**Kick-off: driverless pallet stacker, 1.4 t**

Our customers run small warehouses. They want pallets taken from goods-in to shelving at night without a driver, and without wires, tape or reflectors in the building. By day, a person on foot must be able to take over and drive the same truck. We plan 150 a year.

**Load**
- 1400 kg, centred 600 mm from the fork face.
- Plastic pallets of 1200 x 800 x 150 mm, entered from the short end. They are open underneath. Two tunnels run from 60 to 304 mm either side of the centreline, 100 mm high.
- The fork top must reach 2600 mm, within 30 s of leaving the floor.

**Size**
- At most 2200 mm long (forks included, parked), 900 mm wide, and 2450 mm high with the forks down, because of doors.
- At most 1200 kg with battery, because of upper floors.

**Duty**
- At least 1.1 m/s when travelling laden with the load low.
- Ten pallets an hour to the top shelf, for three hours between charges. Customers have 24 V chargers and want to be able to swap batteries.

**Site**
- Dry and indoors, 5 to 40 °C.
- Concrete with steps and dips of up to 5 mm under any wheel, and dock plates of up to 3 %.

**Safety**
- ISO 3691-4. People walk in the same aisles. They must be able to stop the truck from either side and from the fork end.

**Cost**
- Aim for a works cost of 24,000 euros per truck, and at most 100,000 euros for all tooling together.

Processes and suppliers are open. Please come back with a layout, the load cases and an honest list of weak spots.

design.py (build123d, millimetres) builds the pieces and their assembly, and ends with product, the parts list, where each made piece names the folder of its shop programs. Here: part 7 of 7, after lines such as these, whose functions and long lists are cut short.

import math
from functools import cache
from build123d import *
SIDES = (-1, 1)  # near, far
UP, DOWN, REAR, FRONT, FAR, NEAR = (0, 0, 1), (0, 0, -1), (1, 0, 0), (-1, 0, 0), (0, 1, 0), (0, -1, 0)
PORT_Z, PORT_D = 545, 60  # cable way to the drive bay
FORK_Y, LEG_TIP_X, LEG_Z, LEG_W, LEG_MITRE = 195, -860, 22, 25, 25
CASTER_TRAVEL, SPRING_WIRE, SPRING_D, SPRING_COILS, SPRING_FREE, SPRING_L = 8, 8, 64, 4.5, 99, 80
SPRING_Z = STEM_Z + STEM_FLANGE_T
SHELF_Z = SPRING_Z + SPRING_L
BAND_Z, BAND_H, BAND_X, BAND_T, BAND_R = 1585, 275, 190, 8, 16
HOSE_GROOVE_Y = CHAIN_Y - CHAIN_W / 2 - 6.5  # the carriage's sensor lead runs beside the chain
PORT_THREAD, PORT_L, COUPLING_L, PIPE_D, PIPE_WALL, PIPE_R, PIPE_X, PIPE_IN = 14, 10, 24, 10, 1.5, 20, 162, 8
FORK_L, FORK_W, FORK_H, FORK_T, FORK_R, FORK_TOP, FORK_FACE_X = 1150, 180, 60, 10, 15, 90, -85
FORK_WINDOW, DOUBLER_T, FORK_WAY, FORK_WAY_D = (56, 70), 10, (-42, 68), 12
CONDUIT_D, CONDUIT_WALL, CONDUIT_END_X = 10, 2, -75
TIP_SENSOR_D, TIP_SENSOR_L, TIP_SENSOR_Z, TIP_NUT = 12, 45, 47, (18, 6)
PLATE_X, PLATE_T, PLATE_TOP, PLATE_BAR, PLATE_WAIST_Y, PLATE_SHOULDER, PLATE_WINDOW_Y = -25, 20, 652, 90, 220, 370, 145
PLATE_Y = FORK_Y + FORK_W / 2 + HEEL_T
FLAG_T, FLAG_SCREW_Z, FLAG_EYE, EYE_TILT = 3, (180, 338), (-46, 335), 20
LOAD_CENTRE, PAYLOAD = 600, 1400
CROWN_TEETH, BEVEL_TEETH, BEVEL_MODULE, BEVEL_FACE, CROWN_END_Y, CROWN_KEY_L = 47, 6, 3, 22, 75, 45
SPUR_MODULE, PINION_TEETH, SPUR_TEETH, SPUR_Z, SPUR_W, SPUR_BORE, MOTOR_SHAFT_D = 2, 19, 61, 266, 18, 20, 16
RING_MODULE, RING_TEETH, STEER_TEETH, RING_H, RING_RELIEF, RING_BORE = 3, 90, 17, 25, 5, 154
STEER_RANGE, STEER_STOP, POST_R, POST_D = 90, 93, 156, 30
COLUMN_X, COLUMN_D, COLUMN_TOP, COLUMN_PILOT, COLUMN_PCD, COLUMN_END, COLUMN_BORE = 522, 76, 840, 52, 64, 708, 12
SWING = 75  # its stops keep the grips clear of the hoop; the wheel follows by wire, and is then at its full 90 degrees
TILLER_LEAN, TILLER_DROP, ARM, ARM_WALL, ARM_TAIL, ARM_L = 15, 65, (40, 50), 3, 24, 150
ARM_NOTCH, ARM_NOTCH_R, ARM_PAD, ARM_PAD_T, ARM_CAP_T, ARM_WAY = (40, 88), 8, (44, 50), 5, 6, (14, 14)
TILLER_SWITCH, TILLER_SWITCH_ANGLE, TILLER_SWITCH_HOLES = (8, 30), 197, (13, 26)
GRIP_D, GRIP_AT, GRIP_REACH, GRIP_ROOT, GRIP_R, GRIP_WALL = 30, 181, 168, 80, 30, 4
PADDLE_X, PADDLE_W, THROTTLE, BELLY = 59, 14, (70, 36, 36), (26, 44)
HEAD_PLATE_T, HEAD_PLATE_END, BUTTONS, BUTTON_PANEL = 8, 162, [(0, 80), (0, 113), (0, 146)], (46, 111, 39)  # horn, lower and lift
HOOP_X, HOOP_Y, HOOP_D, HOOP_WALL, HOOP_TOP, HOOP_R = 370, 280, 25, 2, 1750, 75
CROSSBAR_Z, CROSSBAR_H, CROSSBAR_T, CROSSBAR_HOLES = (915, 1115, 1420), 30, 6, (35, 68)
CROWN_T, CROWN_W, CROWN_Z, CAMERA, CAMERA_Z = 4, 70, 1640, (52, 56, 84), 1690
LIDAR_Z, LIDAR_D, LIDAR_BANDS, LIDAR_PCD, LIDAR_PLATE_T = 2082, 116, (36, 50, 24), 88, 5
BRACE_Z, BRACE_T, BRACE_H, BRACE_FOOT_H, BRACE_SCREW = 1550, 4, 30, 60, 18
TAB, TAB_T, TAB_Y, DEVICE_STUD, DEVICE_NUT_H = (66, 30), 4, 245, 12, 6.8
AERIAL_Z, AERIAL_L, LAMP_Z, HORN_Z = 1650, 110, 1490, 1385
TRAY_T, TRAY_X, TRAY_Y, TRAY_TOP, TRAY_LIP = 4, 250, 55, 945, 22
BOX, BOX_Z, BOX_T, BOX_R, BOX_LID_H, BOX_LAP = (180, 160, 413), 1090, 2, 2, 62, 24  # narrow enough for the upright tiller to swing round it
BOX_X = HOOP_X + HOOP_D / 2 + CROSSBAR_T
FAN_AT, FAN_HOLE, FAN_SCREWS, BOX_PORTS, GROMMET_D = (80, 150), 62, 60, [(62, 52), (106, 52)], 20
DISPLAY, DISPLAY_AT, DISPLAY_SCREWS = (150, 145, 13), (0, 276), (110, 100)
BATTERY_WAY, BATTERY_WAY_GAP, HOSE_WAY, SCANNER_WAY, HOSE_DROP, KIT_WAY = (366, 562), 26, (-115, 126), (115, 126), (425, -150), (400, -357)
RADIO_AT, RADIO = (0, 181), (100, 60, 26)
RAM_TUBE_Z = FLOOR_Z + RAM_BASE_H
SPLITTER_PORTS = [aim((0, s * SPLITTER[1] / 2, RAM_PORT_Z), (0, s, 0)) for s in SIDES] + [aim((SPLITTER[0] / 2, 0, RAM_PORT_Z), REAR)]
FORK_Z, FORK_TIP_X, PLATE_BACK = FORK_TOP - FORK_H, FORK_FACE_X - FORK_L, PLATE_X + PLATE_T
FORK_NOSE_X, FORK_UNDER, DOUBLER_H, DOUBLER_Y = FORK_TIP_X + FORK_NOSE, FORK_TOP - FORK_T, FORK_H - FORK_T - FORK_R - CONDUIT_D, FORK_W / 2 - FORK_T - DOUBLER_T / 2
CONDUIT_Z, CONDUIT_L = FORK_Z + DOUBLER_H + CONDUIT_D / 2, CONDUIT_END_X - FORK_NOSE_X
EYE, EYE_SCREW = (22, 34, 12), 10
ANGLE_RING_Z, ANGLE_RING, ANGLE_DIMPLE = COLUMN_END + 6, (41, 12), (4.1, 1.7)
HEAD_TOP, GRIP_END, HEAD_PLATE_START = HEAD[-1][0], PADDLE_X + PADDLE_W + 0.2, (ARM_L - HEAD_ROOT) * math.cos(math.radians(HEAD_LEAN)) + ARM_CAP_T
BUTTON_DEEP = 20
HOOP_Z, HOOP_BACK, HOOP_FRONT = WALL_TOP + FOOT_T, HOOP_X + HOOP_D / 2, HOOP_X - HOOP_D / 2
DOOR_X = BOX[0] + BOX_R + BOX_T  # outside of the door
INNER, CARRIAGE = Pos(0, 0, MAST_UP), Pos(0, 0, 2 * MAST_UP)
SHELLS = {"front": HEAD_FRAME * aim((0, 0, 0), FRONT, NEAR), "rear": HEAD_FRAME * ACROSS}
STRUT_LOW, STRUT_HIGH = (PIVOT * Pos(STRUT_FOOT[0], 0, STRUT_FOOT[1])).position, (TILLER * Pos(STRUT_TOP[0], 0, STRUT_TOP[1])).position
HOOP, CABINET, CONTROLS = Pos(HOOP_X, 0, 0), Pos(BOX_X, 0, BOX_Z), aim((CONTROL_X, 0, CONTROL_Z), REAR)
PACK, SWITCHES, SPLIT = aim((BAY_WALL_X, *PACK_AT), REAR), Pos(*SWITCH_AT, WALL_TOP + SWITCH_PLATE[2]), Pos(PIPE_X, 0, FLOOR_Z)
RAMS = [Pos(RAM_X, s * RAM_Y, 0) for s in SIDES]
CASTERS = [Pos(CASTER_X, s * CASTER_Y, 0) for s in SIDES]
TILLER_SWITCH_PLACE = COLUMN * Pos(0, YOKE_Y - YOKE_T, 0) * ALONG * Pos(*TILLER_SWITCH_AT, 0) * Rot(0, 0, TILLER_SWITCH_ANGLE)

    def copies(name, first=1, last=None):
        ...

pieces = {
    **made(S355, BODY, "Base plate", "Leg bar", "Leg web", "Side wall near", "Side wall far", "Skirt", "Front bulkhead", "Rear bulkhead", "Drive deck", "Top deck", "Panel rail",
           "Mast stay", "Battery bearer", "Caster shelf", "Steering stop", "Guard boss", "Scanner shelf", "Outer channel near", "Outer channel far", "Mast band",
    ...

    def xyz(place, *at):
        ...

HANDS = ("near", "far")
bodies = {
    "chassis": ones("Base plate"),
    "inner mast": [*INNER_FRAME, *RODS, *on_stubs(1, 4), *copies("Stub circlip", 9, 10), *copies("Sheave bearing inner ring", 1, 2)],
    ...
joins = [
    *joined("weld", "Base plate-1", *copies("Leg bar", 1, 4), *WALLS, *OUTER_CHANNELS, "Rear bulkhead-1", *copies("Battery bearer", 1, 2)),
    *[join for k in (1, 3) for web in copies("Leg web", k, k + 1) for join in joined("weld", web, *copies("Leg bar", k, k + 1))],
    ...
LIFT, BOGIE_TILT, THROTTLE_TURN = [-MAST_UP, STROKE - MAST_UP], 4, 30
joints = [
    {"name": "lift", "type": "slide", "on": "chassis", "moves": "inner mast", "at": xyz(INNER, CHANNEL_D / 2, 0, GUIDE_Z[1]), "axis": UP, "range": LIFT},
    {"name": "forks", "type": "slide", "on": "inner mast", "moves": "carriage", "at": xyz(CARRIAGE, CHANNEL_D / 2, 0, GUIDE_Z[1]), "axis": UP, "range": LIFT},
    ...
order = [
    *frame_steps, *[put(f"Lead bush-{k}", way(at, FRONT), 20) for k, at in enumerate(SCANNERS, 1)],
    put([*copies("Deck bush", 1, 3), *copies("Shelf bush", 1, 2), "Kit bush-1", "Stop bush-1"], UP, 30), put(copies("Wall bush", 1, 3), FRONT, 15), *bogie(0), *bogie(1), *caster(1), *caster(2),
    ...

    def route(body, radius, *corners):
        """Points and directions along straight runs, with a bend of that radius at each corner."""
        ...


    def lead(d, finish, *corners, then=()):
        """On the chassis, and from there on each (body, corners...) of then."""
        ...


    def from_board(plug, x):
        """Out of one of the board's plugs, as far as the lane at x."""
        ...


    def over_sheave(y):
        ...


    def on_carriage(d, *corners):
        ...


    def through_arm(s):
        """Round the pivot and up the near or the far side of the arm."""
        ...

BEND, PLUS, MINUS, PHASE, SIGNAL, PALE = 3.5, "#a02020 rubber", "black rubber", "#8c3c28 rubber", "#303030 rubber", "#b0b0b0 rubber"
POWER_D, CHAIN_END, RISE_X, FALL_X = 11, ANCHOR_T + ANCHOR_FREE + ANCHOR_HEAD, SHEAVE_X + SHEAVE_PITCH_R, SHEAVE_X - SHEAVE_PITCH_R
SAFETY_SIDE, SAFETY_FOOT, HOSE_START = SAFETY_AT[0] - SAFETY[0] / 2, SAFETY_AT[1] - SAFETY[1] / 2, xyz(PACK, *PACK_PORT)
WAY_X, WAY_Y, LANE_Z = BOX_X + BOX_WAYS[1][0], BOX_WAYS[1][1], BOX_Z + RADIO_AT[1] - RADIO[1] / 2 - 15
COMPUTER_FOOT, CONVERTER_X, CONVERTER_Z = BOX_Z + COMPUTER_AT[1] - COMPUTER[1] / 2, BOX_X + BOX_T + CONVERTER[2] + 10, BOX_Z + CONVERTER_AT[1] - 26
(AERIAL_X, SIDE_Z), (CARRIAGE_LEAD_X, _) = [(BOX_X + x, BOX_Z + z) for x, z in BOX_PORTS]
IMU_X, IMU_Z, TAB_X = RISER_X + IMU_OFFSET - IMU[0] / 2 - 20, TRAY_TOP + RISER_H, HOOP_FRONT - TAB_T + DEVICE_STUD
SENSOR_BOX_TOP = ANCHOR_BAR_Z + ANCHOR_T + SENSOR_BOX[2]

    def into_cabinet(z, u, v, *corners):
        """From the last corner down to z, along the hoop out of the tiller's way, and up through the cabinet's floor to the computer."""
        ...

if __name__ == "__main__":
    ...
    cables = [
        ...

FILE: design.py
        # The three leads in the column are threaded before their plugs are fitted.
        lead(5, SIGNAL, *from_board("tiller", 410), (443, -230, PORT_Z + 13), (443, -4, PORT_Z + 13), (COLUMN_X, -2.3, PORT_Z + 13), (COLUMN_X, -2.3, 640),
             then=[("tiller swing", (COLUMN_X, -2.3, COLUMN_END), (COLUMN_X, -2.3, 882), (COLUMN_X + 22, -7, 879)),
                   ("tiller pitch", *through_arm(-1), *[xyz(SHELLS["rear"], -ARM_WAY[1], y, 13) for y in (90, GRIP_AT - THROTTLE[1] / 2)])]),
        lead(3, SIGNAL, (425, 292, SAFETY_FOOT), (425, 292, 584), (450, 275, 556), (450, 12, 556), (COLUMN_X - 2.3, 2, 556), (COLUMN_X - 2.3, 2, 640),
             then=[("tiller swing", (COLUMN_X - 2.3, 2, COLUMN_END), (COLUMN_X - 2.3, 2, 879),
                    *[xyz(TILLER_SWITCH_PLACE, TILLER_SWITCH[1] + back, 0, TILLER_SWITCH[0] / 2) for back in (14, 0)])]),
        lead(4, SIGNAL, (430, 292, SAFETY_FOOT), (430, 292, 584), (450, 280, 552), (450, 12, 552), (COLUMN_X + 1.6, 2.2, 552), (COLUMN_X + 1.6, 2.2, 640),  # belly switch, three cores
             then=[("tiller swing", (COLUMN_X + 1.6, 2.2, COLUMN_END), (COLUMN_X + 1.6, 2.2, 880), (COLUMN_X + 22, 8, 878)),
                   ("tiller pitch", *through_arm(1), *[xyz(SHELLS["rear"], ARM_WAY[1], y, z) for y, z in ((90, 13), (150, 23), (203, 23), (HEAD_TOP - 13, BELLY[0] / 2))])]),
        *[{"d": 4, "finish": SIGNAL, "through": route("tiller pitch", 14, *[xyz(SHELLS["front"], *corner) for corner in (  # from the throttle unit to the buttons
            (lane, GRIP_AT - THROTTLE[1] / 2, z), (lane, y, z), (x + math.copysign(8, lane), y, BUTTON_PANEL[2] - BUTTON_DEEP + 2))])}
          for (lane, z), (x, y) in zip(((14, 7), (-20, 11), (20, 11)), BUTTONS)],
        lead(4, SIGNAL, *from_board("tiller", 416), (437, -230, PORT_Z + 20), (437, 5, PORT_Z + 15), (COLUMN_X - 30, 5, PORT_Z + 13), (COLUMN_X - 30, 0, ANGLE_RING_Z - 2)),

        lead(7, SIGNAL, *from_board("kit", 404), (KIT_WAY[0] + 4, KIT_WAY[1] - 3, 550), (KIT_WAY[0] + 4, KIT_WAY[1] - 3, 845), (398, -262, 858), (373, -262, 890), (373, -262, 1035),
             (373, -80, 1035), (WAY_X, -WAY_Y - 6, 1035), (WAY_X, -WAY_Y - 6, CONVERTER_Z), (CONVERTER_X, -24, CONVERTER_Z)),
        lead(6, SIGNAL, *from_board("bus", 396), (KIT_WAY[0] - 4, KIT_WAY[1] - 3, 565), (KIT_WAY[0] - 4, KIT_WAY[1] - 3, 836), (392, -254, 850), (366, -254, 888), (366, -254, 1045),
             (366, -72, 1045), (WAY_X, 6 - WAY_Y, 1045), (WAY_X, 6 - WAY_Y, LANE_Z), (BOX_X + 45, -25, COMPUTER_FOOT)),
        lead(7, "black rubber", (IMU_X, 0, IMU_Z + 20), (TRAY_X - 14, 0, IMU_Z + 20), (TRAY_X - 10, 0, 905), (300, -110, 905), (345, -305, 810), (KIT_WAY[0], KIT_WAY[1] + 5, 810),
             (KIT_WAY[0], KIT_WAY[1] + 5, 540), *from_board("kit", 412)[::-1]),
        lead(5, SIGNAL, (IMU_X, 0, IMU_Z + 54), (TRAY_X, 0, IMU_Z + 54), (TRAY_X + 10, 66, 1062), (410, 66, 1062), (WAY_X - 9, WAY_Y, 1062), (WAY_X - 9, WAY_Y, LANE_Z + 30), (BOX_X + 22, WAY_Y + 16, COMPUTER_FOOT - 10),
             (BOX_X + 22, WAY_Y + 16, COMPUTER_FOOT)),
        lead(6, PALE, *into_cabinet(1040, 0, -8, xyz(HOOP, -LIDAR_D / 2 - 10, 0, LIDAR_Z + 16), xyz(HOOP, -LIDAR_D / 2 - 40, 0, LIDAR_Z + 16), (325, 20, 1850), (335, 60, 1730),
                                    (335, 215, 1600), (HOOP_X, 215, 1340), (HOOP_X - 4, 254, 1280))),
        lead(7, "black rubber", *into_cabinet(1048, 0, 8, (HOOP_FRONT + 16, CAMERA[1] / 2, CAMERA_Z + 20), (HOOP_FRONT + 16, 70, CAMERA_Z + 20), (345, 200, 1600),
                                              (HOOP_X + 4, 222, 1500), (HOOP_X + 4, 222, 1340), (HOOP_X + 4, 254, 1280))),
        lead(4, SIGNAL, *into_cabinet(1030, 9, 3, (TAB_X, TAB_Y, LAMP_Z), (TAB_X + 20, TAB_Y, LAMP_Z), (HOOP_X + 3, 262, LAMP_Z - 75))),
        lead(4, SIGNAL, (TAB_X, TAB_Y, HORN_Z), (TAB_X + 20, TAB_Y, HORN_Z), (HOOP_X - 3, 262, HORN_Z - 75), (HOOP_X - 3, 262, 1000), (392, 255, 955), (392, 235, CROSSBAR_Z[0]),
             (392, -300, CROSSBAR_Z[0]), (KIT_WAY[0] - 9, KIT_WAY[1] + 4, 860), (KIT_WAY[0] - 9, KIT_WAY[1] + 4, 520), *from_board("horn", 395)[::-1]),
        lead(3, SIGNAL, (HOOP_BACK + TAB_T - DEVICE_STUD, -TAB_Y, AERIAL_Z), (HOOP_X - 8, -TAB_Y, AERIAL_Z), (HOOP_X, -256, 1500), (HOOP_X, -256, SIDE_Z), (HOOP_X, -96, SIDE_Z),
             (AERIAL_X, -96, SIDE_Z), (AERIAL_X, -48, SIDE_Z), (AERIAL_X - 10, -42, LANE_Z), (BOX_X + 15, -42, LANE_Z), (BOX_X + 15, -42, BOX_Z + RADIO_AT[1] - RADIO[1] / 2)),
        {"d": 5, "finish": SIGNAL, "through": [  # to the carriage's sensors, beside the near chain
            *route("chassis", 17, (BOX_X + 55, -10, COMPUTER_FOOT), (CARRIAGE_LEAD_X, -30, LANE_Z), (CARRIAGE_LEAD_X, -50, SIDE_Z), (CARRIAGE_LEAD_X, -104, SIDE_Z), (HOOP_X - 6, -104, SIDE_Z + 6),
                   (HOOP_X - 6, -258, SIDE_Z + 6), (HOOP_X - 6, -258, BRACE_Z), (215, -258, BRACE_Z), (RISE_X + 30, -HOSE_GROOVE_Y, BRACE_Z), (RISE_X + 30, -HOSE_GROOVE_Y, BAND_Z + 50),
                   (RISE_X, -HOSE_GROOVE_Y, BAND_Z + 130), (RISE_X, -HOSE_GROOVE_Y, BAND_Z + 160)),
            *over_sheave(-HOSE_GROOVE_Y),
            *on_carriage(5, (FALL_X, -HOSE_GROOVE_Y, 480), (FALL_X, -HOSE_GROOVE_Y, 310), (FALL_X, -25, 260), (FALL_X, -25, SENSOR_BOX_TOP))["through"]]},
        on_carriage(4, (25, -25, SENSOR_BOX_TOP), (25, -25, 335), (PLATE_X - 8, -150, 335), (FLAG_EYE[0], EYE[2] - PLATE_Y, FLAG_EYE[1])),
        *[on_carriage(4, (FORK_TIP_X + 0.5 + TIP_SENSOR_L, y, TIP_SENSOR_Z), (FORK_TIP_X + 70, y, TIP_SENSOR_Z), (FORK_NOSE_X - 12, y + DOUBLER_Y, CONDUIT_Z),
                      (CONDUIT_END_X + 6, y + DOUBLER_Y, CONDUIT_Z), (FORK_WAY[0], y + FORK_WAY[1], CONDUIT_Z), (FORK_WAY[0], y + FORK_WAY[1], 150), (-34, s * 140, 250), (-34, s * 140, 315), (25, s * 12, 315), (25, s * 12, SENSOR_BOX_TOP)) for s, y in zip(SIDES, (-FORK_Y, FORK_Y))],
        *[lead(4, PLUS, (CONVERTER_X, y, CONVERTER_Z), (CONVERTER_X + 18, y, CONVERTER_Z), (BOX_X + 55, y, LANE_Z), (BOX_X + 45, y, COMPUTER_FOOT)) for y in (2, 14)],  # the computer; its inputs and outputs
        lead(4, SIGNAL, (CONVERTER_X, -10, CONVERTER_Z), (CONVERTER_X + 50, -10, CONVERTER_Z), (BOX_X + FAN_AT[0] + 22, 25 - BOX[1] / 2, BOX_Z + FAN_AT[1] - 18)),
        lead(5, SIGNAL, (BOX_X + 18, RADIO_AT[0] + 25, BOX_Z + RADIO_AT[1] + RADIO[1] / 2), (BOX_X + 18, RADIO_AT[0] + 25, COMPUTER_FOOT)),
        lead(6, SIGNAL, (BOX_X + 40, -48, COMPUTER_FOOT), (BOX_X + 40, -48, 1286), (BOX_X + 140, DISPLAY_AT[0], 1286), (BOX_X + 140, DISPLAY_AT[0], BOX_Z + DISPLAY_AT[1]),
             (BOX_X + DOOR_X, DISPLAY_AT[0], BOX_Z + DISPLAY_AT[1])),
    ]

    product = {
        "name": "Driverless pallet stacker, 1.4 t",
        "yearly": 150,
        "pieces": pieces,
        "bodies": bodies,
        "joins": joins,
        "joints": joints,
        "stops": [
            {"joint": "lift", "at": LIFT[0], "between": ["Inner channel-1", "Base plate-1"]},
            {"joint": "lift", "at": LIFT[1], "between": ["Stop tube-1", "Ram gland-1"]},
            *[{"joint": "tiller swing", "at": s * SWING, "between": ["Swing lug-1", "Stop sector-1"]} for s in SIDES],
            *[{"joint": "tiller pitch", "at": at, "between": ["Arm pad-1", "Pivot pin-2"]} for at in (0, TILLER_DROP)],
            *[{"joint": f"{hand} caster stem.slide", "at": s * CASTER_TRAVEL, "between": [f"{name}-{k}", f"Caster guide-{k}"]}
              for k, hand in enumerate(HANDS, 1) for s, name in zip(SIDES, ("Stem washer", "Caster stem"))],
        ],
        "loops": [{"between": ["strut tube", "tiller pitch"], "at": xyz(Pos(STRUT_HIGH)), "axis": FAR}],
        "springs": [{"copy": "Strut rod-1", "from": ["tiller swing", xyz(Pos(STRUT_LOW))], "to": ["tiller pitch", xyz(Pos(STRUT_HIGH))]},
                    *[{"copy": f"Caster spring-{k + 1}", "from": ["chassis", xyz(at, 0, 0, SHELF_Z)], "to": [f"{HANDS[k]} caster stem", xyz(at, 0, 0, SPRING_Z)]} for k, at in enumerate(CASTERS)]],
        "couples": [
            {"follows": "forks", "drive": "lift", "ratio": 1, "cable": True},  # two leaf chains over the sheaves
            {"follows": "steering pinion", "drive": "steering", "ratio": -RING_TEETH / STEER_TEETH, "between": ["Steering pinion-1", "Ring gear-1"]},
            {"follows": "lay shaft", "drive": "traction", "ratio": CROWN_TEETH / BEVEL_TEETH, "between": ["Bevel pinion-1", "Crown wheel-1"], "unit": True},
            {"follows": "traction rotor", "drive": "lay shaft", "ratio": -SPUR_TEETH / PINION_TEETH, "between": ["Motor pinion-1", "Spur wheel-1"]},
        ],
        "rolls": {"along": FRONT, "driven_by": "traction",
                  "wheels": [["traction", "Drive tyre-1"], *[[f"load roller {k}", f"Load roller-{k}"] for k in range(1, 5)],
                             *[[f"{hand} caster wheel", f"Caster wheel-{k}"] for k, hand in enumerate(HANDS, 1)]]},
        "drives": [
            {"joint": "traction", "by": ["Traction stator-1", "Traction rotor-1"], "rated": 90, "peak": 280, "speed": 600, "brake": True},
            {"joint": "steering", "by": ["Steering motor-1", "Steering output-1"], "rated": 250, "peak": 500, "speed": 65, "brake": False},
            {"joint": "lift", "by": ["Ram tube-1", "Ram rod-1"], "rated": 35000, "peak": 40000, "speed": 50, "brake": True},  # both rams; no brake holds them, but the check valve
        ],
        "tools": [{"on": "Fork-1", "at": xyz(CARRIAGE, FORK_FACE_X - LOAD_CENTRE, 0, FORK_TOP), "payload_kg": PAYLOAD}],
        "carries": [{"on": copies("Fork", 1, 2), "newtons": round(9.81 * PAYLOAD)}],
        "tolerances": {"together": [["Gear case", "Case lid"]]},
        "cables": cables,
        "order": order,
        "show": [
            {"move": {"traction": -360}, "seconds": 1.5},
            {"move": {"lift": LIFT[1]}, "seconds": 2},
            {"move": {"lift": 0}, "seconds": 1.5},
            {"move": {"traction": 0}, "seconds": 1},
            {"move": {"tiller pitch": TILLER_DROP}, "seconds": 0.5},
            {"move": {"steering": 60, "tiller swing": 60 * SWING / STEER_RANGE}, "seconds": 1},
        ],
        "spec": {"grams": 1050000, "volts": 24, "watts": 4200,
                 "flows": [{"of": "hydraulic oil", "bar": 160, "bore": 6, "in": xyz(SPLIT * SPLITTER_PORTS[2], 0, 0, COUPLING_L - 2), "out": xyz(ram, 0, 0, RAM_TUBE_Z + 2)} for ram in RAMS]},
    }
